A university virtual-reality group needs a servo-driven force-feedback glove for its own demonstrations. When the wearer closes a hand on a virtual object, the glove must stop the fingers where the object begins. It will be built once, for one right hand, and lent to visitors. It is used indoors, dry, against warm and sometimes damp skin.

The index, middle and little fingers are driven separately. Thumb and ring finger stay free. The glove may be tethered to a table, where it takes commands from a computer by USB. A fault must not trap a finger, and a bystander must be able to cut the drive power by hand.

The group can use a general prototype workshop with machining, casting, printing, sheet and wire work, welding, sewing and electronics, besides catalogue suppliers and local job shops.

| Need | Target or limit |
|---|---|
| Number built | 1 a year |
| Closing force resisted at each fingertip | 1 N, held as long as wanted |
| Knuckle bend allowed from straight | at least 25° |
| Full stroke of a drive | 0.4 s at most |
| Force of a drive on a finger | released at once above 20 N |
| Drive power cut | fingers can still close |
| Supply | 5 V, 9 W at most, 5.5 × 2.1 mm plug |
| Base resting on the back of the hand | 135 mm across, 95 mm along |
| Worn mass | 110 g at most |
| First wearer's palm and wrist | palm 98 × 43 mm, 245 mm round; wrist 200 mm round |
| First wearer's fingertips | little 13, middle 15.8, index 14.8 mm |
| Other wearers | palm from 190 mm round, wrist 155 to 205 mm, fingertips from 11 mm |
| Parts and materials | €150 at most |

# The design

**What the hand asks of the drives**

The glove only has to stop a finger from closing; the wearer does the closing. The normal load is 1 N at each tip. The worst load is a servo stalled against a finger, so everything between servo and fingertip is sized for that.

**Stopping three fingers**

1. **A tendon over the back of each finger, not rigid links.** Links need a pivot in line with the knuckle and another at the middle joint, which makes six to align again for every visitor. A tendon needs one cap on the fingertip. It can only pull, which is all the brief asks.

2. **Servo horns, not spools.** Paying out 30 mm over 150° would take a spool of 11.5 mm radius, and its pull at stall would be an even 14 N. That is the kinder lever, but it means three more made pieces. The horns are bought ready-made, and the €150 aim decided for them, wrongly, as their pull at stall shows. Radii of 16, 15 and 17 mm (little, middle, index) pay out about 27 to 33 mm.

3. **Travel starts past dead centre.** With horn and tendon in line, a finger could not turn an unpowered servo. I start each horn further round, where the tendon has a lever of 4.4, 5.4 and 4.4 mm. The price is a high pull at stall: 160 N mm / 4.4 mm = 36 to 37 N on little and index, and 30 N on the middle finger.

4. **Servos of 0.16 N m stall, used at half that.** The longest reach from knuckle to tip is about 103 mm. With 20 mm between tendon and knuckle, 1 N at the tip needs 103 / 20 = 5.2 N in the tendon. On the 15 mm horn that is 0.078 N m, against 0.08 rated. Both levers are seldom at their worst together; I estimate 0.06 N m, still to be tested. At 500°/s, 150° takes 0.30 s unloaded.

**Fitting three servos on one hand**

5. **Two side by side, the third on top.** In tandem along the hand they take 42 + 42 + 32 = 116 mm, over the 95 mm allowed. In a row across it, lid to horn, they take 36 + 36 + 33.5 = 105.5 mm before any gap for the wires, and the hand is 98 mm wide. So the middle and index servos lie on their sides with their outputs toward the thumb. The little finger's 9 g servo lies on the middle one and faces the other way, which puts its horn on the little-finger side. The horns then span about 95 mm. The index horn still overhangs the hand.

6. **A soft pad with a hard centre.** Leather alone would fold under a servo's reaction. The pad is 122 × 75 mm: two 1.5 mm leather plies round 1 mm of foam, with an 84 × 63 × 1 mm phenolic stiffener let into the foam. The little-finger end has no stiffener, so it follows the hand.

7. **Bonded seats carry the load.** Tape creeps and leather stretches. Two phenolic seats, 29 × 17 × 2 mm, stand on the stiffener and come up through windows in the top ply, 0.5 mm proud of it. The black servos are bonded to them with epoxy, and the blue servo to the middle one. With both stacked servos stalled, the lower seat's bond sees about 0.95 MPa; a trial bond on ABS must show that it bears this. The red tape over the servos is a second hold and keeps the leads down.

8. **Strap behind, cuff in front.** The tendons pull the pad toward the fingers. A 12 mm leather strap round the wrist cannot ride forward, because the hand widens there. A 46 mm knitted cuff holds the pad down on the palm. Ten strap holes at 10.5 mm and a long cuff lap cover the other wearers.

**Holding a fingertip and setting its wire**

9. **One cap, several liners.** The cap is polypropylene, 18.6 mm across, with a 17 mm recess for a foam liner. Liners 3, 1 and 1.5 mm thick suit the first wearer's little, middle and index tips. An 11 mm tip leaves a 3 mm gap, which 5 mm foam fills. The tendon pulls the cap onto the finger, so the foam only keeps it from dropping off.

10. **Stranded 22 AWG wire.** It is cheap and solders to itself in a closed eye at each end. Its copper bears about 0.32 mm² × 220 MPa = 70 N, against 37 N. The soldered eyes are weaker when flexed, as strands break where the solder ends; they need a pull and bending test.

11. **A clamp, not a knot.** Each tendon is set 1.5 to 4 mm slack whenever the glove goes on, and a knot cannot be placed that closely. A grooved aluminium jaw and a plate with one M1.6 screw grip both legs of a spare loop. I estimate that it holds 60 N; that needs a pull test.

**Power that lets go**

12. **Current sensing, not load cells.** Cost decides this too. A 0.22 Ω shunt for each servo tells the controller its current. With the commanded horn angle that gives an estimate of the pull, and the controller pays out above 15 N. It also pays out after 2 s above 0.3 A or a minute above 0.25 A. Holding 1 N takes about 0.3 × 0.06 / 0.08 = 0.23 A, just below that.

13. **A stop button in the servo rail.** It latches when pressed, and the servos go limp. A 2 A fuse guards the rail and a resettable fuse guards each lead. The fuses pass the 0.6 A stall current, so the controller has to protect the motors.

14. **Leads.** The three servo leads gather under one tape band at the pad's front edge and hang beside the little finger to three-way sockets. Jumpers run on to a bought breadboard, which joins the supply wires, and to one keyed nine-way plug on the controller.

**Making one**

- Pad plies, core, stiffener, seats, strap, cuff, liners and clamp plates: laser-cut flat, with no moulds or dies. The strap is then shaped over a wrist form, and the plies' outer rims are burnished by hand.
- Finger caps: turned from bar, then drilled in a jig. The bore steps down from the mouth, so it is cut from one end.
- Clamp jaws: milled from one face, turned over and faced, then tumbled so that no edge cuts the wire.
- Buckle frame and prong: bent wire.
- Controller board: 76 × 60 × 1.2 mm FR4, soldered, on four rubber feet. Its shunts and fuses are specified but not drawn.
- Bought: servos, horns, wire, tape, hook tape, rivet, screws, microcontroller, connectors, breadboard, stop switch.

**Assembly and service**

1. Sew cuff and strap to the lower ply; fit buckle and rivet.
2. Lay in core and stiffener, glue and sew on the top ply, then bond the seats.
3. Centre each servo and fit its horn. The index servo later hides the middle horn's screw.
4. Lay a cover strip of tape between the seats. Bond and tape the middle, index and little servos in that order, then tape the leads.
5. Thread and solder the eyes at both ends of each tendon on the bench, with no hand near the iron, fit the liners and wrap the caps.
6. With the servos unpowered, turn each horn gently back toward the wrist, to the start of its travel, 18° short of its stop. Put the glove on, hold the fingers straight, set the slack, tighten the clamps and bind them. Fold each spare loop up against its clamp and tape it there.
7. Plug in the tether and try the stop button.

For another wearer, turn the unpowered horns back as in step 6, keep the fingers straight, free each spare loop, ease its clamp screw two turns, slide the wire, tighten, and tape the loop down again. A new liner means cutting the cap's wrap and winding another. Replacing a servo means cutting tape and breaking an epoxy bond.

**Check against the brief**

| Target | Verdict |
|---|---|
| 1 N at each tip | Missed at the worst levers: 0.078 N m needed, 0.08 rated, but above about 0.067 N m (0.25 A) the controller lets go after a minute; to be tested with the spools below |
| Knuckle bend 25° | To be tested; estimated 29°, 35° and 39° |
| Stroke 0.4 s | 0.30 s unloaded; to be tested under load |
| Release above 20 N | Missed with the horns: the controller is set at 15 N, but until it reacts a stalled servo pulls with up to 37 N; its reaction is to be tested. At the end of travel there is no more wire to pay out |
| Fingers close without power | To be tested; the lever at the start is only 4.4 mm, and the fingers close only as far as the horns pay out. Turned right back to its stop, a horn is within about 6° of dead centre and can hold the finger; the spools must cure that |
| No finger trapped by a fault | Not shown: the stop button cannot free a jammed gear; a quick release in each tendon has to be worked out |
| Fingers stop where the object begins | To be tested: the slack differs at each setting, so the controller needs a fresh zero for each tendon |
| Thumb and ring finger free | Met: neither carries a cap or tendon |
| Warm, damp skin | Open: leather, knit and foam soak up sweat, and the cuff is sewn on; washable linings have to be chosen before lending |
| Hand stop | Met: a 16 mm latching button, rated 3 A, breaks the servo rail's 1.8 A |
| 5 V, 9 W, plug | 5 V and plug met; 9 W not shown: 3 × 0.6 A × 5 V = 9 W at stall, with the microcontroller fed by USB, leaves no margin, and 0.6 A is the catalogue figure at 4.8 V. The controller must keep all three from stalling at once |
| Base 135 × 95 mm | Met: 122 × 85 mm with tape and strap; 133 mm across with the index horn, which overhangs |
| Worn mass 110 g | Estimated 80 to 100 g; to be weighed |
| First wearer's hand | Met: cuff to 250 mm, strap to 230 mm, liners as above |
| Other wearers | Met: cuff from 170 mm, strap from 140 mm, tips from 11 mm |
| €150 | Not costed, and to be totalled before ordering; served by the wire tendons, current sensing and breadboard; spools, their guides and finger rings add to it |
| One a year | Met: no moulds or dies, only a drilling jig and a wrist form |

Weak spots:

- Until the controller reacts, a stalled servo can pull a finger with 37 N. Spools of 11.5 mm radius must replace the horns, each with a fixed guide ahead of it because the wires leave at a slant, the little finger's most, and with the middle servo raised to clear the pad: 14 N at stall, and 5.2 × 11.5 = 60 N mm (0.23 A) to hold 1 N. Still to be worked out are where the guides stand, how the wire is held on a spool, and how the blue servo and the tapes follow the raised middle servo.
- There are no tendon guides. On a finger bent only at its middle joint, the wire can slip to the side and lose its lever; a soft ring worn behind that joint must guide it, and be tried for twisting on the index finger, whose wire comes in from the thumb side.
- Late in the stroke the two inner tendons slide over the pad's front edge and the leads there, which need looking at for chafing, and a smooth guard over them.
- Left standing, the index finger's spare loop reaches about 35 mm beyond the pad and can catch. All three loops are therefore folded up against their clamps and taped there after each setting; one that comes loose can still catch.

The model that follows has no spools with their guides, quick releases, finger rings, guard over the leads or washable linings, and it shows the spare loops before they are folded. Nobody should wear the glove until the spools and quick releases are in. The finger rings, guard and linings must follow before it is lent out.

design.py (build123d, millimetres) builds the pieces and their assembly, and ends with product, the parts list, where each made piece names the folder of its shop programs. Its other words: bodies: what moves as one, the first standing still; joins: how the copies of a body hold; joints: a tree, each at 0 in the pose drawn; holds_by: the pair that keeps a setting, or hand, or load; stops: copies that meet at the end of a range; couples: gears, screws, belts and cables; cables: drawn only; order: each copy with the way it comes from, and how far; show: about six seconds of the product at work; stands: false if it is held, hung or bolted down; mounted: what a wall, door or bench holds; in_place: wound, tied or threaded where it sits; yearly: how many are made in a year; spec: the ratings, loads, sizes and flows of such a product; drives: what moves each axis; tools: tool points with their payload. Part 1 of 3:

FILE: design.py
"""Tendon force-feedback glove: three hobby servos, taped to a leather pad, pull on three fingertip caps."""
from math import acos, copysign, cos, degrees, pi, radians, sin, sqrt, tan
from types import SimpleNamespace as Sizes

from build123d import *


# ---------------------------------------------------------------- sizes
# Pad frame: x across the hand to the thumb, y to the wrist, z = 0 on top of the pad.
HAND_HEIGHT, HAND_PITCH = 180, 25
WORN = Location((0, 0, HAND_HEIGHT), (HAND_PITCH, 0, 0))

PAD_LEFT, PAD_RIGHT, PAD_FRONT, PAD_REAR = -62, 60, -40, 35
PAD_MID = (PAD_FRONT + PAD_REAR) / 2
PAD_BOW, PAD_R_LEFT, PAD_R_RIGHT = 11, 12, 6
PLY, PLY_EDGE = 1.5, 0.6  # the plies' edges are burnished round by hand
CORE_T, CORE_INSET = 1, 2
STIFFENER_LEFT, STIFFENER_INSET, STIFFENER_R, STIFFENER_PLAY = -30, 6, 3, 0.2
PAD_UNDER = -2 * PLY - CORE_T
SEAT_L, SEAT_W, SEAT_T, SEAT_R, SEAT_INSET = 29, 17, 2, 2, 1  # under each black servo, from the stiffener up through the flap
SEAT_RIM = 4.5  # seat and stiffener are cut out within this rim for lightness, where the servo's case stiffens them
SLOT_X, SLOT_LENGTH, SLOT_WIDTH = -48.5, 13, 2.6
STITCH_INSET, STITCH_PITCH, STITCH_LENGTH, THREAD, THREAD_SUNK = 3, 3, 2.2, 0.6, 0.2

# Wrist strap and buckle. A run is a straight length, or (angle, centre-line radius).
STRAP_T, STRAP_W, STRAP_Y, STRAP_STITCH_INSET = 1.5, 12, 32.5, 2
TAIL_X, TAIL_Z = -96, -46.5
STRAP_HOLE, STRAP_HOLE_PITCH, TAIL_HOLES = 1.5, 10.5, 3
LOOP_HOLES = 6  # inboard of the prong: with those of the tail the strap closes on 140 to 230 mm
BUCKLE_X, BUCKLE_WIRE, BUCKLE_W, BUCKLE_L, BUCKLE_R = -39.5, 1.6, 17, 9.5, 2.4
PRONG_WIRE, PRONG_WRAP, PRONG_SLOT, PRONG_CLEAR = 1.2, 270, 1.6, 2.5
PRONG_R = (BUCKLE_WIRE + PRONG_WIRE) / 2 + 0.05
BUCKLE_GAP = 0.2
BUCKLE_SIDE, BUCKLE_END = BUCKLE_W - 2 * BUCKLE_R, BUCKLE_L - 2 * BUCKLE_R
BUCKLE_RUNS = [(BUCKLE_SIDE - BUCKLE_GAP) / 2, (90, BUCKLE_R), BUCKLE_END, (90, BUCKLE_R), BUCKLE_SIDE, (90, BUCKLE_R), BUCKLE_END, (90, BUCKLE_R), (BUCKLE_SIDE - BUCKLE_GAP) / 2]
PRONG_RUNS = [BUCKLE_L + 1.5, (180, PRONG_R), (PRONG_WRAP - 180, PRONG_R)]  # the eye is closed on the bar in a second bend
FOLD_R, FOLD_PINCH, FOLD_TAB = 1.5 * STRAP_T, 35, 7
HEEL_ANGLE, HEEL_R, HEEL_LEAD, WRIST_FLAT, WRIST_R = 50, 26, 2, 19, 22
STRAP_TOP = PAD_UNDER - STRAP_T / 2
STRAP_BOTTOM = TAIL_Z - (FOLD_R + HEEL_R) * (1 - cos(radians(HEEL_ANGLE))) - HEEL_LEAD * sin(radians(HEEL_ANGLE))
STRAP_RIGHT = BUCKLE_X + (FOLD_R + HEEL_R) * sin(radians(HEEL_ANGLE)) + HEEL_LEAD * cos(radians(HEEL_ANGLE)) + WRIST_FLAT
STRAP_LEFT = BUCKLE_X - FOLD_R + WRIST_R
BAR_Z = TAIL_Z - (STRAP_T + BUCKLE_WIRE) / 2 - 0.7 + BUCKLE_L
FOLD_LEAD = (2 * FOLD_R * cos(radians(FOLD_PINCH)) - STRAP_T - 0.05) / sin(radians(FOLD_PINCH))
STRAP_RUNS = [BUCKLE_X - TAIL_X, (-HEEL_ANGLE, FOLD_R), HEEL_LEAD, (HEEL_ANGLE, HEEL_R), WRIST_FLAT,
              (180, (STRAP_TOP - STRAP_BOTTOM) / 2), STRAP_RIGHT - STRAP_LEFT, (90, WRIST_R),
              STRAP_TOP - WRIST_R - BAR_Z, (180 + FOLD_PINCH, FOLD_R), FOLD_LEAD, (-FOLD_PINCH, FOLD_R), FOLD_TAB]
RIVET_D, RIVET_HOLE, RIVET_RISE, RIVET_GRIP = 3, 3.1, 8.5, 3  # solid rivet 3 x 3

# Palm cuff: a band of loop-pile knit, seamed on the little-finger side
CUFF_T, CUFF_R, CUFF_LEFT, CUFF_RIGHT = 1, 22, -28, 26.5
CUFF_FRONT, CUFF_W, CUFF_SLANT, CUFF_SEAM = -33, 46, 15, 112
CUFF_INNER_END, CUFF_OUTER_END = 25, -3  # its ends lap under the palm, and hook tape holds them drawn tight on hands of 170 to 250 mm
HOOK_TAPE = (20, 42, 1)
CUFF_R_LAP = CUFF_R + (CUFF_T + HOOK_TAPE[2]) / 2
CUFF_Z = PAD_UNDER - CUFF_T / 2 - CUFF_R
CUFF_RUNS = [CUFF_INNER_END - CUFF_LEFT, (-180, CUFF_R), CUFF_RIGHT - CUFF_LEFT, (-180, CUFF_R_LAP), CUFF_RIGHT - CUFF_OUTER_END]

# Servos. Servo frame: z along the output from the lid's face, x to the motor, y up from the pad.
LIFT = 15  # the horns stand at the start of their travel, this far up from where they rest without power
BLUE = Sizes(length=22.5, width=12, nose=5.9, lid=4.5, deck=15.9, ear=2.5, ears=32, ear_holes=27.5, top=22.7, boss=26.7, shaft=29.9,
             centres=5.6, motor=(8, 10, 12), hub=(27.2, 33.5), floor=1.7, plate=3, root=6.8, tip=4, holes=2, arm=180 - 27 - LIFT, way=-1)
BLACK = Sizes(length=31, width=12.5, nose=6.25, lid=4.5, deck=19.3, ear=1.8, ears=42, ear_holes=36.5, top=25.3, boss=29, shaft=33.3,
              centres=6, motor=(12, 10, 15), hub=(30, 36), floor=0.8, plate=2.7, root=6, tip=4.8, holes=5, arm=24 + LIFT, way=1)
WALL, CASE_R, PLAY, EAR_HOLE, EAR_SLIT = 0.9, 0.6, 0.06, 2, 1.1
BOSS_RING, COVER_PIT, LID_PIT, LID_PIT_AT = 8.6, 1.8, 2.6, (4, -1)
CASE_SCREW, CASE_SCREW_HEAD, CASE_SCREW_INSET, POST = 1, 2, 1.3, 2
STAGES = [(9, 47), (10, 38), (8, 32), (7, 23)]  # pinion and wheel teeth from the motor on, 261 : 1
SHIFT, BACKLASH = 0.4, 0.06
LEVELS = [(0.4, 1.5), (1.8, 3.0), (3.4, 4.9), (5.6, 8.3)]  # each wheel's faces above the deck
GEAR_PIN, MOTOR_SHAFT, POT_SHAFT, POT_D, POT_H = 1, 0.8, 1.2, 9.4, 4.5
SERVO_BOARD, SERVO_BOARD_Z, SERVO_BOARD_T, LEAD_Z = (9.6, 7.2), 2.2, 0.8, 3.8
SPLINE, SPLINE_TEETH, HUB_D, HORN_HOLE, HORN_HOLE_PITCH = 4.8, 21, 7, 1, 2.2  # 4.8 mm 21-tooth micro servo spline
HORN_SCREW, HORN_SCREW_HEAD, HORN_SCREW_L = 2.2, 4.2, 6.5
SERVO_SWING, LUG_R, LUG_ANGLE = (-18, 162), 3.7, 19  # 180 degrees between the stops in the cover
SEAT_TOP = SEAT_T - PLY

TAPE, TUCK, CREASE = 0.3, 7, 0.8  # two turns of 19 mm PVC tape
STACK_TAPE = (-7.5, 13)  # x limits, at the pad's rear edge, of the bands over the stacked servos


def lying(origin, yaw, s):
    """The frame of a servo that lies on its side, its output to the thumb (way 1) or away from it."""
    c, n = s.way * cos(radians(yaw)), s.way * sin(radians(yaw))
    return Plane(Vector(origin) + (0, 0, s.width / 2), x_dir=(-n, c, 0), z_dir=(c, n, 0)).location


def aimed(origin, yaw, pitch, roll=0):
    """A frame whose z points to the fingertips, turned by yaw to the thumb and raised by pitch; its y is the nail side."""
    return Pos(origin) * Rot(Z=yaw) * Rot(X=90 - pitch) * Rot(Z=-roll)


# One row a driven finger: its servo, the horn's radius and commanded travel, the tendon's eye (side of the horn, slope, bare reach, splay), the finger's joints, the cap and its liner's thickness.
# curl and dip: degrees that the knuckle bends and that the tendon steepens for each degree of the horn.
LITTLE = Sizes(name="little", kind=BLUE, servo=lying((12.7, 3.2, SEAT_TOP + BLACK.width), 16, BLUE), radius=16, travel=150, side=1, slope=20, reach=5, splay=25,
               knuckle=(-31, -29, -24), joint=(-39, -62, -21), joint_r=9.3, cap=aimed((-44, -85, -12.5), -3, 22, 10), liner=3, curl=0.195, dip=0.05)
MIDDLE = Sizes(name="middle", kind=BLACK, servo=lying((-6, -13, SEAT_TOP), 0, BLACK), radius=15, travel=135, side=-1, slope=11, reach=9, splay=3,
               knuckle=(10, -28, -22), joint=(14.5, -69, -30), joint_r=11.3, cap=aimed((17.2, -114.5, -31), 12, 0, 8), liner=1, curl=0.26, dip=0.12)
INDEX = Sizes(name="index", kind=BLACK, servo=lying((33.4, -11, SEAT_TOP), -4.5, BLACK), radius=17, travel=150, side=1, slope=26, reach=2.1, splay=15,
              knuckle=(27, -28, -23), joint=(49.5, -59, -33), joint_r=10.6, cap=aimed((66.8, -92, -33), 22, 6, -4), liner=1.5, curl=0.26, dip=0.22)
FINGERS = [LITTLE, MIDDLE, INDEX]
JOINT_SHARE = 0.6  # in a grasp the middle joint bends this much of what the knuckle does
TIP_SHARE = 0.7  # a fingertip is this much as thick as its middle joint: 13, 15.8 and 14.8 mm

# Tendons: stranded wire. Each end is bared, threaded, and twisted and soldered on itself into a closed eye, with a black sleeve over the splice.
WIRE, BARE_D, SLEEVE_D, SLEEVE_L = 1.4, 0.64, 2.2, 12
EYE_BEND, EYE_RISE, EYE_PLAY = 0.6, 0.9, 0.25  # centre-line radius, height of the shank over the horn, and room round the horn
TWIST_R, TWIST_PITCH = 0.55, 0.9
# Tendon clamp, inside each binding: it sets the tendon's length. Clamp frame: x along the tendon, y up to the spare loop, z = 0 on the jaw's face.
CLAMP_L, CLAMP_NECK, CLAMP_KEEL, CLAMP_SHOULDER, CLAMP_TOP, CLAMP_R = 7.8, 5.4, -1.8, 1.8, 4.8, 0.5
JAW_T, CLAMP_PLATE_T, CLAMP_PLAY = 2.8, 1.5, 0.02
GROOVE_W, GROOVE_DEPTH, GROOVE_R, GROOVE_X = 1.5, 0.9, 3, 1.15  # a groove holds 1.35 of the wire's 1.54 mm2, and leaves the 0.64 mm strands room
CLAMP_SCREW, CLAMP_SCREW_L, CLAMP_SCREW_Y, CLAMP_HOLE, CLAMP_HEAD_D, CLAMP_HEAD_H, CLAMP_KEY = 1.6, 4, 0.2, 1.7, 3, 1.6, 1.5  # ISO 4762 M1.6 x 4, drawn up to 0.15 N m
# Jumpers: the same wire, with a moulded sleeve and a pin
PIN_D, PIN_L, JUMPER_SLEEVE_L, JUMPER_TAPER = 0.64, 7, 18, 6
BINDING_SLANT, BINDING_SKIN, BINDING_RAMP = 22, 0.4, 2
LITTLE.binding = ((-34, -24.6, 20.4), (-45, -25.7, 31.5), [(-0.6, 3.4, 2.2), (3, 4.6, 3.6), (5.5, 4.8, 3.9), (7.6, 4.8, 4), (8, 4.3, 3.6), (11, 4.4, 3.6), (11.4, 3.9, 3.2), (15.4, 3.1, 2.8)], -1)
MIDDLE.binding = ((25.9, -32, 10), (35.5, -37.5, 22), [(0, 3.4, 2.1), (3, 4.2, 2.9), (7, 3.8, 3), (7.4, 3.4, 2.7), (11.5, 3.4, 2.9), (11.9, 3, 2.5), (14.5, 3, 2.6), (16.3, 2.4, 2.1)], 1)
INDEX.binding = ((73.5, -17.6, 8.2), (81.8, -27, 17.3), [(0, 3.4, 2), (2, 3.6, 2.2), (6, 2.7, 2.2), (9, 2.9, 2.4), (9.4, 2.6, 2.1), (13, 2.5, 2.1), (14.2, 2.8, 2.4), (15.2, 2.4, 2)], 1)

CAP_D, CAP_BORE, CAP_L, CAP_FLOOR, CAP_EDGE, CAP_LEAD_IN = 18.6, 15.6, 16.5, 1.2, 0.3, 0.3
# A foam liner grips the fingertip, squeezed by 30 to 40%. It is cut from 1, 1.5, 2, 3, 4 or 5 mm sheet to suit the wearer, for tips of 16.5 down to 9.5 mm.
LINER_D, LINER_L, LINER_ANGLE = 17, 11, 355
CAP_HOLE, FLOOR_HOLE_Y, WALL_HOLE_X, WALL_HOLE_Z = 1, 6.6, 0.7, 13  # the tendon's eye goes in through the floor and out through the wall
SLEEVE_IN, SLEEVE_TILT, PLEATS, WRAP_LAP, WRAP_RIM = 7, 10, 7, 11.5, 0.45
FLAP_CUT, FLAP_GAP, DART_ANGLE = 8, (4, 1.8), 215  # the little cap's wrap: width of its end flap's cut edges, the gap over the eye, and the dart's place
ON_CAP = Location((0, (CAP_D + SLEEVE_D) / 2, SLEEVE_IN), (180 + SLEEVE_TILT, 0, 0))  # the tendon's end on the nail side

# The wearer's hand. Palm rows: y, x from and to, z from and to; ring finger and thumb: root, end, radii. Strap and cuff are drawn tight on it.
PALM = [(68, -39, 17, -69, -21), (63, -39.3, 19, -66.4, -17), (58, -39.6, 21, -64, -13.5), (48, -40, 25, -59.8, -8), (38, -40.4, 28.4, -57.5, -5.6), (28, -40.6, 29.6, -57.3, -5.4), (18, -43.5, 38, -53.5, -5.4),
        (8, -48, 46, -49, -5.2), (-2, -49.7, 48.6, -48.2, -5), (-12, -49.7, 48.8, -48.2, -5), (-22, -49.5, 48.8, -48.2, -5.2), (-32, -46.5, 48, -47, -7.4), (-41, -39.5, 45, -42.5, -12),
        (-48, -31, 39, -37, -17.5), (-52.5, -22, 27, -31, -24)]
FREE_DIGITS = [((-13, -30, -22), (-26.3, -119, -26), [10.5, 10.6, 10.2, 10.6, 9.4, 9.4, 8.9, 8.4]),
               ((12, 16, -36), (35, 13, -61), [15, 13.5, 12, 11.5]), ((35.5, 11.5, -61.5), (55, -45, -74), [11, 9.8, 10.4, 9.8, 8.8])]
KNUCKLE_R = 7.5

# Tether: servo sockets in the air, breadboard and controller on the table (product frame)
PITCH = 2.54  # 0.1 inch headers
SOCKET, LEAD_D = (3 * PITCH + 0.2, 2.6, 14), 1.2
LITTLE.socket = ((-41, 3, 74), (-14, 2, -0.5), (0, -1, 1.2))  # place, way, flat side
MIDDLE.socket = ((-3, 10, 66), (-11, -3, -10), (0.4, 1, -0.4))
INDEX.socket = ((9, 10, 32), (-11.5, -3, -9), (0.1, 1, -0.6))
BREADBOARD, BREADBOARD_COLUMNS, BREADBOARD_ROWS, BREADBOARD_HOLE = (46, 35, 8.5), 17, 5, 1.1
BREADBOARD_AT = Location((-108, 60, 0), (0, 0, 28))  # laid flat on the table
BOARD_L, BOARD_W, BOARD_T, BOARD_R, FOOT_D, FOOT_H, FOOT_INSET = 76, 60, 1.2, 3, 8, 3, 5.5  # controller
BOARD_AT = Location((-85, -100, FOOT_H))
NANO_AT, NANO_PINS, NANO_SPAN, NANO_SIZE, NANO_RISE = (-15, -6), 15, 6 * PITCH, (43.2, 17.8, 1.6), 2.5  # Arduino Nano
HEADER_AT, HEADER_PINS, HEADER_PITCH, HEADER_SIZE, HEADER_WALL, HEADER_FLOOR, HEADER_OFFSET = (-12, 16.5), 9, 2.5, (24.9, 5.75, 7), 0.8, 2, -0.5  # keyed header JST B9B-XH-A
PLUG_TOP, PLUG_KEY, PLUG_CRIMP = 9.8, 1.2, 6.5  # plug JST XHP-9
JACK_AT, JACK_SIZE, JACK_LEGS = (24.5, 6), (14.4, 9, 11), [(0, 0), (6, 0), (3, 4.7)]
SWITCH_AT, SWITCH_SIZE, SWITCH_PITCH, SWITCH_THROW, SWITCH_WALL = (20.5, -19.5), (12, 12, 9), 8, 2.5, 1  # latching push button: pressed down, it cuts the servos
PLUNGER, KNOB_D, KNOB_H = 4, 16, 4
LEG_D, LEG_HOLE, LUG_D, LUG_HOLE, LEG_L = 0.7, 1, 1.3, 1.6, 3

UP = (Align.CENTER, Align.CENTER, Align.MIN)
DOWN = (Align.CENTER, Align.CENTER, Align.MAX)


# ---------------------------------------------------------------- helpers
def spot(frame, *point):
    return (frame * Pos(*point)).position


def heading(frame, *way):
    return spot(frame, *way) - frame.position


def rod(d, z0, z1, at=((0, 0),), mode=Mode.ADD):
    """Round pins or holes along z, in the part that is being built."""
    with Locations(*[(x, y, z0) for x, y in at]):
        Cylinder(d / 2, z1 - z0, align=UP, mode=mode)


def block(x0, x1, width, z0, z1, y=0, mode=Mode.ADD):
    with Locations(((x0 + x1) / 2, y, z0)):
        Box(x1 - x0, width, z1 - z0, align=UP, mode=mode)


def drop(r, ridge_y, ridge_r, z):
    """A circle drawn out to a ridge on its +y side."""
    lean = acos((r - ridge_r) / ridge_y)
    a, b = Vector(r * sin(lean), r * cos(lean), z), Vector(ridge_r * sin(lean), ridge_y + ridge_r * cos(lean), z)
    c, d = Vector(-b.X, b.Y, z), Vector(-a.X, a.Y, z)
    return Wire([Edge.make_line(a, b), Edge.make_three_point_arc(b, (0, ridge_y + ridge_r, z), c), Edge.make_line(c, d), Edge.make_three_point_arc(d, (0, -r, z), a)])


def run_length(run):
    return abs(radians(run[0])) * run[1] if isinstance(run, tuple) else run


def centre_line(start, angle, runs):
    """The edges of a path of straights and bends in the xy plane."""
    at, edges = Vector(start), []
    for run in runs:
        way = Vector(1, 0).rotate(Axis.Z, angle)
        if isinstance(run, tuple):
            turn, r = run
            arm = way.rotate(Axis.Z, -copysign(90, turn)) * r
            edges.append(Edge.make_three_point_arc(at, at - arm + arm.rotate(Axis.Z, turn / 2), at - arm + arm.rotate(Axis.Z, turn)))
            angle += turn
        else:
            edges.append(Edge.make_line(at, at + way * run))
        at = edges[-1] @ 1
    return edges


def strip(edges, thickness):
    """The side view of a strip of that thickness along the edges."""
    def side(edge, t, offset):
        return edge @ t + (edge % t).rotate(Axis.Z, 90) * offset

    half = thickness / 2
    rims = [Edge.make_line(side(e, 0, o), side(e, 1, o)) if e.geom_type == GeomType.LINE else Edge.make_three_point_arc(*(side(e, t, o) for t in (0, 0.5, 1)))
            for o in (half, -half) for e in edges]
    ends = [Edge.make_line(side(e, t, half), side(e, t, -half)) for e, t in ((edges[0], 0), (edges[-1], 1))]
    return Face(Wire(rims + ends))


def stitch_row(path, normal):
    """A lock-stitched thread along the path: a stitch lies on the face between each two needle holes."""
    count = round(path.length / STITCH_PITCH)
    holes = [path @ (k / count) for k in range(count + 1)]
    ways = [(b - a).normalized() for a, b in zip(holes, holes[1:])]
    places = [Plane((a + b) / 2, x_dir=way, z_dir=normal(way)).offset(-THREAD_SUNK) for a, b, way in zip(holes, holes[1:], ways)]
    links = [Plane(hole, x_dir=a + b, z_dir=normal((a + b).normalized())).offset(-0.75 * THREAD_SUNK) for hole, a, b in zip(holes[1:], ways, ways[1:])]
    with BuildPart() as row:
        with Locations(places):
            Box(STITCH_LENGTH, THREAD, 2 * THREAD_SUNK, align=UP)
        with Locations(links):
            Box(STITCH_PITCH / 2, THREAD / 2, THREAD_SUNK / 2, align=UP)
    return row.part


# ---------------------------------------------------------------- pad, strap and cuff
def pad_outline(inset=0):
    with BuildSketch() as outline:
        with BuildLine():
            corner = PAD_LEFT + PAD_BOW
            Polyline((corner, PAD_FRONT), (PAD_RIGHT, PAD_FRONT), (PAD_RIGHT, PAD_REAR), (corner, PAD_REAR))
            ThreePointArc((corner, PAD_REAR), (PAD_LEFT, PAD_MID), (corner, PAD_FRONT))
        make_face()
        fillet(outline.vertices().group_by(Axis.X)[0], PAD_R_LEFT)
        fillet(outline.vertices().group_by(Axis.X)[-1], PAD_R_RIGHT)
        if inset:
            offset(amount=-inset)
    return outline.sketch


def seat_outline(more=0):
    with BuildSketch() as outline:
        RectangleRounded(SEAT_L + 2 * more, SEAT_W + 2 * more, SEAT_R + more)
    return outline.sketch


def seat_window():
    with BuildSketch() as window:
        RectangleRounded(SEAT_L - 2 * SEAT_RIM, SEAT_W - 2 * SEAT_RIM, SEAT_R)
    return window.sketch


def seat_places():
    """On top of the pad, under the lid and case of each black servo."""
    middle = (BLACK.length / 2 - BLACK.nose, -BLACK.width / 2 - SEAT_TOP, SEAT_INSET + SEAT_W / 2)
    return [f.servo * Pos(middle) * Rot(X=-90) for f in (MIDDLE, INDEX)]


def make_pad_flap():
    with BuildPart() as flap:
        extrude(pad_outline(), PLY, dir=(0, 0, 1))
        fillet(flap.edges().filter_by(Plane.XY), PLY_EDGE)
        with BuildSketch():
            with Locations((SLOT_X, PAD_MID)):
                SlotOverall(SLOT_LENGTH, SLOT_WIDTH, rotation=90)
            with Locations(seat_places()):
                add(seat_outline(STIFFENER_PLAY))
        extrude(amount=PLY, mode=Mode.SUBTRACT)
    return flap.part


def stiffener_outline(more=0):
    right = PAD_RIGHT - STIFFENER_INSET
    with BuildSketch() as outline:
        with Locations(((STIFFENER_LEFT + right) / 2, PAD_MID)):
            RectangleRounded(right - STIFFENER_LEFT + 2 * more, PAD_REAR - PAD_FRONT - 2 * (STIFFENER_INSET - more), STIFFENER_R + more)
    return outline.sketch


def make_pad_core():
    """It fills the slotted end and the seam round the stiffener."""
    with BuildPart() as core:
        extrude(pad_outline(CORE_INSET), CORE_T, dir=(0, 0, 1))
        extrude(stiffener_outline(STIFFENER_PLAY), CORE_T, dir=(0, 0, 1), mode=Mode.SUBTRACT)
    return core.part


def make_pad_stiffener():
    """A rigid sheet, glued to both plies: it takes the servos' reaction, and carries the index servo out past the cuff."""
    with BuildPart() as stiffener:
        with BuildSketch():
            add(stiffener_outline())
            with Locations(seat_places()):
                add(seat_window(), mode=Mode.SUBTRACT)
        extrude(amount=CORE_T)
    return stiffener.part


def make_servo_seat():
    """Bonded to the stiffener and to the servo's case: the tendons' pull passes neither leather nor tape, and puts under 1 MPa on the epoxy at stall."""
    with BuildPart() as seat:
        with BuildSketch():
            add(seat_outline())
            add(seat_window(), mode=Mode.SUBTRACT)
        extrude(amount=SEAT_T)
    return seat.part


def make_pad_back():
    with BuildPart() as back:
        extrude(pad_outline(), PLY, dir=(0, 0, 1))
        fillet(back.edges().filter_by(Plane.XY), PLY_EDGE)
    return back.part


def make_pad_stitches():
    return stitch_row(pad_outline(STITCH_INSET).wire(), lambda way: (0, 0, 1))


def strap_line():
    return centre_line((TAIL_X, TAIL_Z), 0, STRAP_RUNS)


def strap_holes():
    """For each hole, the run that it lies in and its share of the way along that run."""
    holes = []
    for k in range(-TAIL_HOLES, LOOP_HOLES + 1):
        run, along = 0, STRAP_RUNS[0] - PRONG_R + k * STRAP_HOLE_PITCH
        while along > run_length(STRAP_RUNS[run]):
            run, along = run + 1, along - run_length(STRAP_RUNS[run])
        holes.append((run, along / run_length(STRAP_RUNS[run])))
    return holes


def make_wrist_strap():
    """Its middle lies in the xz plane: round-tipped tail, loop round the wrist, and the fold that holds the buckle."""
    line = strap_line()
    holes = [Plane.XZ.location * Plane(line[run] @ t, z_dir=(line[run] % t).rotate(Axis.Z, 90)).location for run, t in strap_holes()]
    with BuildPart() as strap:
        with BuildSketch(Plane.XZ):
            add(strip(line, STRAP_T))
        extrude(amount=STRAP_W / 2, both=True)
        with BuildSketch(Plane.XY.offset(TAIL_Z)):
            with Locations((TAIL_X, 0)):
                Rectangle(STRAP_W, STRAP_W + 1)
            with Locations((TAIL_X + STRAP_W / 2, 0)):
                Circle(STRAP_W / 2, mode=Mode.SUBTRACT)
        extrude(amount=STRAP_T, both=True, mode=Mode.SUBTRACT)
        with Locations(holes):
            Cylinder(STRAP_HOLE / 2, 2 * STRAP_T, mode=Mode.SUBTRACT)
        with BuildSketch(Plane.XZ):  # the prong's slot through the fold
            add(strip(centre_line((BUCKLE_X - FOLD_R, BAR_Z + PRONG_CLEAR), -90, [PRONG_CLEAR, STRAP_RUNS[9], PRONG_CLEAR]), STRAP_T + 0.4))
        extrude(amount=PRONG_SLOT / 2, both=True, mode=Mode.SUBTRACT)
        with Locations((BUCKLE_X - FOLD_R, 0, BAR_Z + RIVET_RISE)):
            Cylinder(RIVET_HOLE / 2, 4 * STRAP_T, rotation=(0, 90, 0), mode=Mode.SUBTRACT)
    return strap.part


def make_tail_stitches():
    r, tip = STRAP_W / 2 - STRAP_STITCH_INSET, TAIL_X + STRAP_W / 2
    return stitch_row(Wire(centre_line((BUCKLE_X, r), 180, [BUCKLE_X - tip, (180, r), BUCKLE_X - tip])), lambda way: (0, 0, 1))


def make_strap_stitches():
    """One row on the outside of the loop, in the xy plane."""
    loop = strap_line()[3]
    start = loop @ 0 + (loop % 0).rotate(Axis.Z, -90) * STRAP_T / 2
    runs = [(run[0], run[1] + STRAP_T / 2) if isinstance(run, tuple) else run for run in STRAP_RUNS[3:9]]
    return stitch_row(Wire(centre_line(start, -HEEL_ANGLE, runs)), lambda way: way.rotate(Axis.Z, -90))


def make_buckle_frame():
    """The hinge bar lies along x, with the wire's ends butted in its middle."""
    with BuildPart() as frame:
        with BuildSketch(Plane.YZ.offset(BUCKLE_GAP / 2)):
            Circle(BUCKLE_WIRE / 2)
        sweep(path=Wire(centre_line((BUCKLE_GAP / 2, 0), 0, BUCKLE_RUNS)))
    return frame.part


def make_buckle_prong():
    """Its eye lies round the origin."""
    with BuildPart() as prong:
        with BuildSketch(Plane((-PRONG_RUNS[0], -PRONG_R, 0), z_dir=(1, 0, 0))):
            Circle(PRONG_WIRE / 2)
        sweep(path=Wire(centre_line((-PRONG_RUNS[0], -PRONG_R), 0, PRONG_RUNS)))
    return prong.part


def make_rivet():
    with BuildPart() as rivet:
        with BuildSketch(Plane.XZ):
            with BuildLine():
                Polyline((2.6, 0), (RIVET_D / 2, 0), (RIVET_D / 2, -RIVET_GRIP), (2.6, -RIVET_GRIP))
                RadiusArc((2.6, -RIVET_GRIP), (0, -RIVET_GRIP - 1.8), 2.8)
                Line((0, -RIVET_GRIP - 1.8), (0, 1.8))
                RadiusArc((0, 1.8), (2.6, 0), 2.8)
            make_face()
        revolve(axis=Axis.Z)
    return rivet.part


def cuff_line():
    return centre_line((CUFF_INNER_END, CUFF_Z - CUFF_R), 180, CUFF_RUNS)


def cuff_front(z):
    """The cuff reaches further forward under the palm than on the back of the hand."""
    return CUFF_FRONT + (z - PAD_UNDER) * tan(radians(CUFF_SLANT))


def make_palm_cuff():
    with BuildPart() as cuff:
        with BuildSketch(Plane.XZ):
            add(strip(cuff_line(), CUFF_T))
        extrude(amount=2 * CUFF_W, both=True)
        with BuildSketch(Plane.YZ):
            low = PAD_UNDER - 3 * CUFF_R
            Polygon((cuff_front(0), 0), (cuff_front(low), low), (cuff_front(low) + CUFF_W, low), (cuff_front(0) + CUFF_W, 0), align=None)
        extrude(amount=PAD_RIGHT + CUFF_R, both=True, mode=Mode.INTERSECT)
    return cuff.part


def make_hook_tape():
    """Sewn inside the cuff's outer end; its hooks grip the knit wherever that end is laid."""
    with BuildPart() as patch:
        Box(*HOOK_TAPE, align=(Align.MIN, Align.CENTER, Align.MAX))
    return patch.part


def make_cuff_stitches():
    return stitch_row(Edge.make_line((STITCH_INSET / 2, 0), (CUFF_W - STITCH_INSET / 2, 0)), lambda way: (0, 0, 1))


# ---------------------------------------------------------------- servos (bought; both sizes are built alike)
def teeth(s, stage, wheel, aim):
    """The outline of a stage's wheel, with a gap toward aim, or of its pinion, with a tooth toward aim."""
    z, module, shift = STAGES[stage][wheel], 2 * s.centres / sum(STAGES[stage]), -SHIFT if wheel else SHIFT
    pitch_r, pressure = module * z / 2, radians(20)
    base, root, tip = pitch_r * cos(pressure), pitch_r - module * (1.25 - shift), pitch_r + module * (0.85 + shift)

    def half_angle(r):
        roll = acos(min(base / r, 1))
        return degrees((module * (pi / 2 + 2 * shift * tan(pressure)) - BACKLASH) / (2 * pitch_r) + tan(pressure) - pressure - tan(roll) + roll)

    flank = [(r, max(half_angle(r), 0.3)) for r in (root, (root + tip) / 2, tip)]
    tooth = [(r, -a) for r, a in flank] + flank[::-1]
    return Face(Wire.make_polygon([Vector(r, 0).rotate(Axis.Z, aim + a + 360 * (k + wheel / 2) / z) for k in range(z) for r, a in tooth]))


def spline(s):
    return Face(Wire.make_polygon([Vector(SPLINE / 2 - 0.25 * (k % 2), 0).rotate(Axis.Z, s.arm + 180 * k / SPLINE_TEETH) for k in range(2 * SPLINE_TEETH)]))


def prism(face, z0, z1, mode=Mode.ADD):
    extrude(Pos(Z=z0) * face, z1 - z0, dir=(0, 0, 1), mode=mode)


def case_plan(s, inset=0):
    with BuildSketch() as plan:
        with Locations((s.length / 2 - s.nose, 0)):
            RectangleRounded(s.length - 2 * inset, s.width - 2 * inset, CASE_R)
        if inset:
            with Locations(case_corners(s)):
                Circle(POST / 2, mode=Mode.SUBTRACT)
    return plan.sketch


def case_corners(s):
    return [(x, y * (s.width / 2 - CASE_SCREW_INSET)) for x in (CASE_SCREW_INSET - s.nose, s.length - s.nose - CASE_SCREW_INSET) for y in (-1, 1)]


def motor_plan(s):
    with BuildSketch() as plan:
        with Locations((2 * s.centres, 0)):
            Circle(max(s.motor[:2]) / 2)
            Rectangle(*s.motor[:2], mode=Mode.INTERSECT)
    return plan.sketch


def make_servo_lid(s):
    with BuildPart() as lid:
        prism(case_plan(s), 0, s.lid)
        fillet(lid.edges().group_by(Axis.Z)[0], CASE_R / 2)
        prism(case_plan(s, WALL), WALL, s.lid, Mode.SUBTRACT)
        rod(POST + 0.4, WALL, 1.6, case_corners(s))
        rod(1.6, WALL, SERVO_BOARD_Z, [(-3, 0), (3, 0)])
        rod(CASE_SCREW, 0, s.lid, case_corners(s), Mode.SUBTRACT)
        rod(CASE_SCREW_HEAD + 0.1, 0, WALL, case_corners(s), Mode.SUBTRACT)
        block(-s.nose, WALL - s.nose, 3 * LEAD_D + 0.4, LEAD_Z - LEAD_D / 2 - 0.1, s.lid, mode=Mode.SUBTRACT)
        if s is BLACK:
            rod(LID_PIT, 0, WALL - 0.3, [LID_PIT_AT], Mode.SUBTRACT)
    return lid.part


def make_servo_case(s):
    with BuildPart() as case:
        prism(case_plan(s), s.lid, s.deck)
        chamfer(case.edges().group_by(Axis.Z)[0], 0.15)
        prism(case_plan(s, WALL), s.lid, s.deck - WALL, Mode.SUBTRACT)
        rod(2.2, s.deck, s.deck + LEVELS[0][0] - PLAY, [(s.centres, 0)])
        rod(GEAR_PIN, s.deck - WALL + 0.1, s.deck + 1, [(s.centres, 0)], Mode.SUBTRACT)
        rod(3, s.deck - WALL, s.deck, [(0, 0), (2 * s.centres, 0)], Mode.SUBTRACT)
        rod(CASE_SCREW, s.lid, s.deck, case_corners(s), Mode.SUBTRACT)
    return case.part


def make_servo_cover(s):
    middle, end = s.length / 2 - s.nose, s.length - s.nose
    bore = s.width - 2 * WALL - 0.2
    stops = [s.arm + s.way * (a + copysign(LUG_ANGLE, a)) for a in SERVO_SWING]
    with BuildPart() as cover:
        if s is BLUE:  # low cover with a stepped boss over the output and a small one over the gear pin
            prism(case_plan(s), s.deck, s.top)
            fillet(cover.edges().group_by(Axis.Z)[-1], CASE_R / 2)
            rod(2 * s.nose - 0.4, s.top, s.boss - 0.3)
            rod(5.6, s.top, s.boss - 0.3, [(s.centres, 0)])
            rod(BOSS_RING, s.top, s.hub[0] - 0.1)
            rod(COVER_PIT, s.top - 0.2, s.top, [(2 * s.centres, 0)], Mode.SUBTRACT)
        else:  # tall cover, bevelled over the motor
            prism(case_plan(s), s.deck, s.boss)
            with BuildSketch(Plane.XZ):
                Polygon((end + 1, s.top - 0.6), (end + 1, s.boss), (end - 6, s.boss), align=None)
            extrude(amount=s.width, both=True, mode=Mode.SUBTRACT)
        with BuildSketch(Plane.XY.offset(s.deck)):
            with Locations((middle, 0)):
                RectangleRounded(s.ears, s.width, CASE_R)
            with Locations((middle - s.ear_holes / 2, 0), (middle + s.ear_holes / 2, 0)):
                Circle(EAR_HOLE / 2, mode=Mode.SUBTRACT)
            with Locations((middle - s.ears / 2, 0), (middle + s.ears / 2, 0)):
                Rectangle(s.ears - s.ear_holes, EAR_SLIT, mode=Mode.SUBTRACT)
        extrude(amount=s.ear)
        prism(case_plan(s, WALL), s.deck, s.top - WALL, Mode.SUBTRACT)
        ceiling = s.deck + LEVELS[3][1]
        rod(bore, s.deck, s.boss - WALL, mode=Mode.SUBTRACT)
        rod(4.2, s.deck, ceiling + 0.3, [(s.centres, 0)], Mode.SUBTRACT)
        rod(1.2, ceiling + 0.2, s.boss - WALL / 2, [(LUG_R * cos(radians(a)), LUG_R * sin(radians(a))) for a in stops])
        rod(SPLINE + PLAY, s.deck, s.hub[0], mode=Mode.SUBTRACT)
        rod(GEAR_PIN, s.deck, s.boss - 0.5, [(s.centres, 0)], Mode.SUBTRACT)
        rod(CASE_SCREW, s.deck, s.deck + 3, case_corners(s), Mode.SUBTRACT)
    return cover.part


def make_servo_screw(s):
    with BuildPart() as screw:
        rod(CASE_SCREW_HEAD, 0.1, WALL)
        rod(CASE_SCREW, WALL, s.deck + 2.5)
        for length, width in ((1.3, 0.3), (0.3, 1.3)):
            block(-length / 2, length / 2, width, 0, 0.5, mode=Mode.SUBTRACT)
    return screw.part


def make_servo_motor(s):
    """Flat-sided can with its magnets, brush cap and two terminals."""
    top, at = s.deck - WALL, [(2 * s.centres, 0)]
    foot = top - s.motor[2]
    with BuildPart() as motor:
        prism(motor_plan(s), foot, top)
        rod(3, top, s.deck - 0.1, at)
        rod(min(s.motor[:2]) - 1.6, foot + 1, top - 0.6, at, Mode.SUBTRACT)
        rod(MOTOR_SHAFT + PLAY, foot, s.deck, at, Mode.SUBTRACT)
        rod(0.8, SERVO_BOARD_Z - 0.6, foot, [(2 * s.centres, y) for y in (-2.5, 2.5)])
    return motor.part


def make_servo_rotor(s):
    """Three-pole armature, commutator, shaft and pinion."""
    top, r = s.deck - WALL, min(s.motor[:2]) / 2 - 1
    foot = top - s.motor[2]
    with BuildPart() as rotor:
        with BuildSketch(Plane.XY.offset(foot + 3.5)):
            Circle(r)
            with PolarLocations(r, 3):
                Rectangle(r, 0.8, mode=Mode.SUBTRACT)
        extrude(amount=s.motor[2] - 5)
        rod(2, foot + 1 + PLAY, top - 0.6 - PLAY)
        rod(MOTOR_SHAFT, foot + 0.2, s.deck + LEVELS[0][1])
        prism(teeth(s, 0, 0, 180), s.deck + 0.2, s.deck + LEVELS[0][1] + 0.2)
    return rotor.part


def make_servo_gear(s, k):
    """Compound gear k: wheel of stage k - 1 under pinion of stage k. The first and third turn on the pin, the second on the potentiometer's shaft."""
    low, high = (s.deck + z for z in LEVELS[k - 1])
    reach = LEVELS[k + 1][0] - PLAY if k < 3 else LEVELS[3][1] + 0.2
    with BuildPart() as gear:
        prism(teeth(s, k - 1, 1, 180 if k == 3 else 0), low, high)
        prism(teeth(s, k, 0, 0 if k == 2 else 180), high, s.deck + reach)
        rod((POT_SHAFT if k == 2 else GEAR_PIN) + PLAY, low, s.boss, mode=Mode.SUBTRACT)
    return gear.part


def make_servo_pin(s):
    with BuildPart() as pin:
        rod(GEAR_PIN, s.deck - WALL + 0.1, s.boss - 0.5)
    return pin.part


def make_servo_output(s):
    """Output gear with its stop lug, journal and spline, and the potentiometer's shaft and wiper disc, which are keyed to it."""
    low, high = (s.deck + z for z in LEVELS[3])
    with BuildPart() as output:
        prism(teeth(s, 3, 1, 0), low, high)
        rod(SPLINE + 0.8, high, s.boss - WALL - PLAY)
        rod(SPLINE, high, s.hub[0])
        prism(spline(s), s.hub[0], s.shaft)
        rod(1.2, high, high + 0.5, [(LUG_R * cos(radians(s.arm)), LUG_R * sin(radians(s.arm)))])
        rod(POT_SHAFT, s.deck - WALL - POT_H + 0.3, low)
        rod(POT_D - 2.4, s.deck - WALL - POT_H + 1 + PLAY, s.deck - WALL - POT_H + 2)
        rod(0.77 * HORN_SCREW, s.shaft - HORN_SCREW_L - 0.3, s.shaft, mode=Mode.SUBTRACT)
    return output.part


def make_servo_pot(s):
    top = s.deck - WALL
    with BuildPart() as pot:
        rod(POT_D, top - POT_H, top)
        rod(3, top, s.deck + 0.2)
        rod(POT_D - 1.6, top - POT_H + 1, top - 1, mode=Mode.SUBTRACT)
        rod(POT_SHAFT + PLAY, top - POT_H, s.deck + 1, mode=Mode.SUBTRACT)
        rod(0.8, top - POT_H - 1.5, top - POT_H, [(3.6, y) for y in (-1.6, 0, 1.6)])
    return pot.part


def make_servo_board(s):
    """Control board with its eight-pin driver chip and two capacitors."""
    (length, width), top = SERVO_BOARD, SERVO_BOARD_Z + SERVO_BOARD_T
    with BuildPart() as board:
        block(-length / 2, length / 2, width, SERVO_BOARD_Z, top)
        block(-2, 2.6, 3.9, top, top + 1.5)
        with Locations((0.3, 0, top)):
            with GridLocations(1.27, 4.7, 4, 2):
                Box(0.4, 0.8, 0.7, align=UP)
        for y in (-2.8, 2.8):
            block(2.8, 4.4, 0.9, top, top + 0.9, y)
    return board.part


def horn(s, radius, arms):
    """A horn in its servo's frame, with tie holes out to the radius."""
    foot, top = s.hub
    with BuildPart() as part:
        with BuildSketch(Plane.XY.offset(top - s.plate)):
            with PolarLocations(0, arms, s.arm):
                add(Face(drop(s.root / 2, radius, s.tip / 2, 0)), rotation=-90)
        extrude(amount=s.plate)
        fillet(part.edges().filter_by(Plane.XY), 0.45)
        rod(HUB_D, foot, top + 0.1)
        prism(spline(s), foot, s.shaft, Mode.SUBTRACT)
        rod(HORN_SCREW + 0.2, s.shaft, top, mode=Mode.SUBTRACT)
        rod(HORN_SCREW_HEAD + 0.3, s.shaft + s.floor, top + 0.1, mode=Mode.SUBTRACT)
        holes = [Vector(radius - HORN_HOLE_PITCH * n, 0).rotate(Axis.Z, s.arm + 180 * k) for k in range(arms) for n in range(s.holes)]
        rod(HORN_HOLE, foot, top, [(p.X, p.Y) for p in holes], Mode.SUBTRACT)
    return part.part


def make_little_horn():
    """Its tendon pulls out of its plane, so the arm is solid up to the outer holes and as wide as the hub at its root: 37 MPa at stall, where nylon yields at 45 to 80."""
    return horn(BLUE, LITTLE.radius, 1)


def make_middle_horn():
    return horn(BLACK, MIDDLE.radius, 1)


def make_index_horn():
    return horn(BLACK, INDEX.radius, 2)


def make_horn_screw():
    with BuildPart() as screw:
        rod(HORN_SCREW_HEAD, 0, 1.8)
        fillet(screw.edges().group_by(Axis.Z)[-1], 0.9)
        rod(HORN_SCREW, -HORN_SCREW_L, 0)
        chamfer(screw.edges().group_by(Axis.Z)[0], 0.8)
        for length, width in ((2.4, 0.5), (0.5, 2.4)):
            block(-length / 2, length / 2, width, 0.7, 1.8, mode=Mode.SUBTRACT)
    return screw.part


# ---------------------------------------------------------------- tape
def across(x0, x1, y, z):
    return (x0, y, z), (x1, y, z)


def round_edge(x0, x1, y, layer=0):
    """Stations up the pad's edge at y, on top of that many earlier bands."""
    lift = layer * TAPE
    return [across(x0, x1, y + copysign(lift, y), z) for z in (PAD_UNDER - lift, lift)]


def through_cuff(rear, front, layer=0):
    """Stations from the pad's rear edge round the strap and through the cuff, between the x limits given for each end"""
    lift, strap_rear = layer * TAPE, STRAP_Y + STRAP_W / 2
    sags = [max(x - STRAP_RIGHT, STRAP_LEFT - x, 0) ** 2 / (2 * (WRIST_R - STRAP_T)) for x in rear]
    under_strap = [tuple((x, y, PAD_UNDER - STRAP_T - sag - lift) for x, sag in zip(rear, sags)) for y in (strap_rear + lift, strap_rear - STRAP_W)]
    under_cuff = [across(*xs, cuff_front(PAD_UNDER - CUFF_T) + along, PAD_UNDER - CUFF_T - lift) for xs, along in ((rear, CUFF_W), (front, 0))]
    return [across(*rear, PAD_REAR + lift, lift), across(*rear, strap_rear + lift, PAD_UNDER + lift), *under_strap, *under_cuff]


def over_servo(finger):
    """Stations over the front and the rear top edge of a servo, between its lid and its ears."""
    s = finger.kind
    return [tuple(spot(finger.servo, x, s.width / 2, z) for z in (0, s.deck - 0.3)[::s.way]) for x in (-s.nose, s.length - s.nose)[::s.way]]


def band(stations, lap=0, ring=True):
    """Tape whose sticky face runs through the stations (left point, right point), front to rear; a ring closes on itself, and a second strip overlaps it from lap on."""
    rails = [(Vector(a), Vector(b)) for a, b in stations]
    normals = [(b - a + d - c).cross(c + d - a - b).normalized() for (a, b), (c, d) in zip(rails, rails[1:] + rails[:ring])]
    sections = []
    for (a, b), n, m in zip(rails, [normals[-1 if ring else 0], *normals], normals + normals[-1:]):
        out, seam = (n + m) * TAPE / (1 + n.dot(m)), a + (b - a) * lap
        rim = [b + out * 1.5, seam + out * 1.5, seam + out] if lap else [b + out]
        sections.append([a, b, *rim, a + out])
    rims = [[Edge.make_line(p, q) for p, q in zip(points, points[1:] + points)] for points in sections]
    sides = [Face.make_surface_from_curves(e, g) for one, other in zip(rims, rims[1:] + rims[:ring]) for e, g in zip(one, other)]
    return Solid(Shell(sides + ([] if ring else [Face(Wire(rims[0])), Face(Wire(rims[-1]))]))).fix()


def stitch_relief(x0, x1):
    """The pad's rear stitches stand out through the tape that lies on them."""
    with BuildSketch(Plane.XY.offset(TAPE / 2)) as relief:
        with Locations(((x0 + x1) / 2, PAD_REAR - STITCH_INSET)), GridLocations(STITCH_PITCH, 0, int((x1 - x0) / STITCH_PITCH), 1):
            SlotOverall(STITCH_LENGTH, THREAD + 2 * TAPE)
    return relief.sketch


def crease(a, b):
    """A fold that stands out of a slack face of tape and runs out at both ends, in the part that is being built."""
    a, b = Vector(a), Vector(b)
    with Locations([Plane((a + b) / 2, z_dir=way) for way in (b - a, a - b)]):
        Cone(CREASE, TAPE / 3, (b - a).length / 2, align=UP)


def on_tent(foot, top, side, rise):
    """A point in the tape between two stations, by its shares of the way across and up."""
    a, b = (Vector(left) + (Vector(right) - Vector(left)) * side for left, right in (foot, top))
    return a + (b - a) * rise + (Vector(foot[1]) - foot[0]).cross(b - a).normalized() * TAPE / 2


def make_base_tape():
    """A cover strip that carries no load, its ends tucked under the pad."""
    front, rear = (13.1, 34.9), (13.1, 33.9)
    with BuildPart() as tape:
        add(band([across(*front, PAD_FRONT + TUCK, PAD_UNDER), *round_edge(*front, PAD_FRONT), across(13.1, 32.7, -18, 0),
                  *round_edge(*rear, PAD_REAR)[::-1], across(*rear, PAD_REAR - TUCK, PAD_UNDER)], ring=False))
        extrude(stitch_relief(*rear), TAPE / 2 + THREAD_SUNK)
    return tape.part

def make_middle_tape():
    """Up both ends of the middle servo, and cut short of the blue one, which is bonded case to case on top; its left edge rides over the lead."""
    front = (-3.5, 13)
    with BuildPart() as tape:
        add(band([across(*front, PAD_FRONT, PAD_UNDER), ((-3.5, PAD_FRONT, 2.4), (13, PAD_FRONT, 0)), ((-4.5, -28, 2.4), (13, -29, 0)),
                  *over_servo(MIDDLE), across(*STACK_TAPE, PAD_REAR - 2, 0), *through_cuff(STACK_TAPE, front)]))
        with Locations(LITTLE.servo):
            block(-BLUE.nose - TAPE, BLUE.length - BLUE.nose + TAPE, BLUE.width + 2 * TAPE, -TAPE, BLUE.boss, mode=Mode.SUBTRACT)
            with Locations((BLUE.length / 2 - BLUE.nose, 0, BLUE.deck - TAPE)):
                Box(BLUE.ears + 2 * TAPE, BLUE.width + 2 * TAPE, BLUE.ear + 2 * TAPE, align=UP, mode=Mode.SUBTRACT)
    return tape.part


def make_little_tape():
    """Over the blue servo, tented over the ears of the servo under it."""
    front = (4.5, 22)
    with BuildPart() as tape:
        add(band([round_edge(*front, PAD_FRONT, 1)[0], ((4.5, PAD_FRONT - TAPE, 1.7), (22, PAD_FRONT - TAPE, TAPE)), ((4, -31, 1.8), (22, -31, TAPE)),
                  ((4.8, -24.5, 12.2), (20.5, -25.6, 13.6)), *over_servo(LITTLE), ((-5.5, 19, 13.6), (12.5, 24, 13.2)), *through_cuff(STACK_TAPE, front, 1)], 0.55))
    return tape.part


def make_index_tape():
    """Round the pad's overhang, clear of cuff and strap."""
    foot, top = across(35.5, 50.5, -35, 0), over_servo(INDEX)
    with BuildPart() as tape:
        add(band([*round_edge(35, 50.5, PAD_FRONT), foot, *top, across(34, 52.5, PAD_REAR - 2, 0), *round_edge(34, 52.5, PAD_REAR)[::-1]], 0.48))
        with Locations(INDEX.servo * Pos(11, BLACK.width / 2 + TAPE / 2, 9) * Rot(X=-90)):  # relief of the round seal under the tape
            Cylinder(5, 1.5 * TAPE, align=UP)
        for high, low in ((0.08, 0.25), (0.42, 0.85)):
            crease(on_tent(foot, top[0], high, 0.95), on_tent(foot, top[0], low, 0.1))
    return tape.part


def make_lead_tape():
    """Flat across the pad, and round the three leads at its front edge."""
    front, rear = (-23, -4), (-27.4, -7.7)
    with BuildPart() as tape:
        add(band([across(*front, PAD_FRONT, PAD_UNDER), across(-23.5, -4, -44.6, -1), across(-24, -4, -44.6, 2.8), across(-24, -4, -43, 4.2), across(-24.5, -4, -37.5, 4.2),
                  ((-25.5, -30, 0), (-4.9, -27, 0)), across(-26.5, -6.2, -17, 0), *through_cuff(rear, front)]))
        extrude(stitch_relief(*rear), TAPE / 2 + THREAD_SUNK)
    return tape.part


# ---------------------------------------------------------------- tendons and caps
def hook_frame(f):
    """At the horn's outermost hole, on the face that the tendon leaves: z out of that face, x along the tendon."""
    s = f.kind
    hole = Vector(f.radius, 0).rotate(Axis.Z, s.arm)
    origin = spot(f.servo, hole.X, hole.Y, s.hub[1] - (s.plate if f.side < 0 else 0))
    return Plane(origin, x_dir=heading(f.servo, -s.way * cos(radians(f.slope)), -sin(radians(f.slope)), 0), z_dir=heading(f.servo, 0, 0, f.side)).location


def on_hook(f, along):
    """A frame on the hook's shank, z along the tendon."""
    return Pos(Z=EYE_RISE) * Rot(Y=90 - f.splay) * Pos(Z=along)


def twist(places):
    """Turns of the wire's tail round its own shank, in the part that is being built."""
    with Locations(places):
        Torus(TWIST_R, BARE_D / 2 + 0.01, rotation=(0, 15, 0))


def hook(f, length, turns):
    """The tendon's bared end: through the horn's hole, back over the horn's edge, and twisted on itself into a closed eye that swivels."""
    s, first = f.kind, 1.5
    behind, bow = -s.plate - BARE_D / 2 - EYE_PLAY, -f.side * s.way * ((s.tip + BARE_D) / 2 + EYE_PLAY)
    with BuildPart() as end:
        with BuildLine() as path:
            FilletPolyline(on_hook(f, length).position, (0, 0, EYE_RISE), (0, 0, behind), (0, bow, behind), (0, bow, EYE_RISE), spot(on_hook(f, first), 0, copysign(0.75, bow), 0), radius=EYE_BEND)
        with BuildSketch(Plane(on_hook(f, length))):
            Circle(BARE_D / 2)
        sweep(path=path.line)
        twist([on_hook(f, first + TWIST_PITCH * k) for k in range(turns)])
    return end.part


def make_little_hook():
    return hook(LITTLE, LITTLE.reach, 4)


def make_middle_hook():
    return hook(MIDDLE, MIDDLE.reach + SLEEVE_L / 2, 5)


def make_index_hook():
    return hook(INDEX, INDEX.reach + SLEEVE_L / 2, 1)  # the further turns lie under the sleeve


def make_hook_sleeve():
    """Shrunk over the splice and the end of the insulation."""
    with BuildPart() as sleeve:
        rod(SLEEVE_D, 0, SLEEVE_L)
        rod(BARE_D + 0.04, 0, SLEEVE_L / 2, mode=Mode.SUBTRACT)
        rod(WIRE, SLEEVE_L / 2, SLEEVE_L, mode=Mode.SUBTRACT)
    return sleeve.part


def make_jumper_end():
    """The sleeve stands on z = 0, the pin points down."""
    with BuildPart() as end:
        rod(SLEEVE_D, 0, JUMPER_SLEEVE_L - JUMPER_TAPER)
        with Locations((0, 0, JUMPER_SLEEVE_L - JUMPER_TAPER)):
            Cone(SLEEVE_D / 2, WIRE / 2 + 0.2, JUMPER_TAPER, align=UP)
        rod(WIRE, JUMPER_SLEEVE_L / 2, JUMPER_SLEEVE_L, mode=Mode.SUBTRACT)
        rod(PIN_D, -PIN_L, 0)
    return end.part


def clamp_outline(more=0):
    with BuildSketch() as outline:
        half = [(CLAMP_L / 2, CLAMP_KEEL), (CLAMP_L / 2, CLAMP_SHOULDER), (CLAMP_NECK / 2, CLAMP_TOP)]
        Polygon(*half, *((-x, y) for x, y in half[::-1]), align=None)
        fillet(outline.vertices().group_by(Axis.Y)[0], 2 * CLAMP_R)
        fillet(outline.vertices().filter_by(lambda corner: corner.Y > 0), CLAMP_R)
        if more:
            offset(amount=more)
    return outline.sketch


def groove_line(side):
    """A leg's way through the clamp: down from the spare loop, and round a bend into the line of the tendon."""
    return centre_line((side * GROOVE_X, CLAMP_TOP + GROOVE_W), -90, [CLAMP_TOP + GROOVE_W - GROOVE_R, (side * 90, GROOVE_R), GROOVE_W])


def make_clamp_jaw():
    """Both legs of the spare loop lie in its grooves with their insulation on, so any length can be set; they leave in line, at opposite ends."""
    with BuildPart() as jaw:
        extrude(clamp_outline(), JAW_T, dir=(0, 0, -1))
        for side in (-1, 1):
            extrude(strip(groove_line(side), GROOVE_W), GROOVE_DEPTH, dir=(0, 0, -1), mode=Mode.SUBTRACT)
        rod(CLAMP_SCREW, -JAW_T, 0, [(0, CLAMP_SCREW_Y)], Mode.SUBTRACT)
    return jaw.part


def make_clamp_plate():
    """Screwed down, it squeezes each leg from 1.4 to 0.9 mm over 6 mm, which holds about 60 N; two turns back, the legs slide."""
    with BuildPart() as plate:
        extrude(clamp_outline(), CLAMP_PLATE_T, dir=(0, 0, 1))
        rod(CLAMP_HOLE, 0, CLAMP_PLATE_T, [(0, CLAMP_SCREW_Y)], Mode.SUBTRACT)
    return plate.part


def make_clamp_screw():
    with BuildPart() as screw:
        rod(CLAMP_HEAD_D, 0, CLAMP_HEAD_H)
        chamfer(screw.edges().group_by(Axis.Z)[-1], 0.1)
        rod(CLAMP_SCREW, -CLAMP_SCREW_L, 0)
        chamfer(screw.edges().group_by(Axis.Z)[0], 0.2)
        with BuildSketch(Plane.XY.offset(CLAMP_HEAD_H)):
            RegularPolygon(CLAMP_KEY / 2, 6, major_radius=False)
        extrude(amount=-0.9, mode=Mode.SUBTRACT)
    return screw.part


def binding_frame(f):
    root, tip = (Vector(p) for p in f.binding[:2])
    stem = (tip - root).normalized()
    return Plane(root, x_dir=Vector(0, -1, -0.4) - stem * stem.dot(Vector(0, -1, -0.4)), z_dir=stem).location


def in_binding(f):
    """The clamp's frame in its binding's: the wire lies in the binding's middle plane."""
    side = f.binding[3]
    return Plane((0, side * GROOVE_DEPTH / 2, 0), x_dir=(-side, 0, 0), z_dir=(0, side, 0)).location


def binding(f):
    """Tape wound round the clamp, up the neck of the spare loop and tapering onto the tendon. Its first turn lies sticky side out, so that the legs slide, and it leaves the screw's head free."""
    rows, clamp, thickness = f.binding[2], Plane(in_binding(f)), JAW_T + CLAMP_PLATE_T
    tails = [(1, spot(binding_frame(f).inverse(), *f.tendon[2]))]
    if f is MIDDLE:  # it is hauled back over the pad's edge, so it tapers at both ends
        tails.append((-1, Vector(-CLAMP_L / 2 - BINDING_RAMP, 0, -TAPE)))
    with BuildPart() as part:
        with BuildSketch(clamp.offset(-JAW_T - BINDING_SKIN)):
            add(clamp_outline(BINDING_SKIN))
        extrude(amount=thickness + 2 * BINDING_SKIN)
        fillet(part.edges().filter_by(clamp), 2 * BINDING_SKIN)
        for z, a, b in rows:
            with BuildSketch(Plane.XY.offset(z).rotated((0, BINDING_SLANT if 4 < z < 14 else 0, 0))):
                Ellipse(a, b)
        loft(ruled=True)
        for way, end in tails:
            mouth = spot(in_binding(f), 0, 0, thickness / 2 - JAW_T) + (way * (CLAMP_L / 2 - TAPE), 0, 0)
            with BuildSketch(Plane(mouth, x_dir=(0, 1, 0), z_dir=(1, 0, 0))):
                RectangleRounded(thickness + 2 * TAPE, 2 * (TAPE - CLAMP_KEEL), 1)
            with BuildSketch(Plane(end, x_dir=(0, 1, 0), z_dir=(1, 0, 0))):
                RectangleRounded(SLEEVE_D, SLEEVE_D, 1)
            loft(ruled=True)
            with Locations(Plane(end, z_dir=Vector(mouth.X, 0, 0) - end)):
                Cylinder(GROOVE_W / 2, 2 * (end - mouth).length, mode=Mode.SUBTRACT)
        with BuildSketch(clamp.offset(-JAW_T - CLAMP_PLAY)):
            add(clamp_outline(CLAMP_PLAY))
        extrude(amount=thickness + 2 * CLAMP_PLAY, mode=Mode.SUBTRACT)
        if f is not MIDDLE:
            with Locations(Plane.YZ):
                Cylinder(SLEEVE_D / 2, CLAMP_L, align=DOWN, mode=Mode.SUBTRACT)
        with Locations(clamp):
            rod(CLAMP_HEAD_D + 2 * TAPE, 0, CLAMP_L, [(0, CLAMP_SCREW_Y)], Mode.SUBTRACT)
        with BuildSketch():
            SlotCenterToCenter(2 * GROOVE_X, GROOVE_W)
        extrude(amount=rows[-1][0], mode=Mode.SUBTRACT)
    return part.part


def make_little_binding():
    return binding(LITTLE)


def make_middle_binding():
    return binding(MIDDLE)


def make_index_binding():
    return binding(INDEX)


def make_finger_cap():
    """The mouth is at z = 0."""
    with BuildPart() as cap:
        rod(CAP_D, 0, CAP_L)
        fillet(cap.edges().group_by(Axis.Z)[-1], CAP_EDGE)
        rod(CAP_BORE, 0, CAP_L - CAP_FLOOR, mode=Mode.SUBTRACT)
        rod(LINER_D, 0, LINER_L, mode=Mode.SUBTRACT)
        chamfer(cap.edges().group_by(Axis.Z)[0].sort_by(SortBy.RADIUS)[0], CAP_LEAD_IN)
        rod(CAP_HOLE, CAP_L - CAP_FLOOR, CAP_L, [(0, FLOOR_HOLE_Y)], Mode.SUBTRACT)
        with Locations(Plane((WALL_HOLE_X, 0, WALL_HOLE_Z), z_dir=(0, 1, 0))):
            Cylinder(CAP_HOLE / 2, CAP_D, align=UP, mode=Mode.SUBTRACT)
    return cap.part
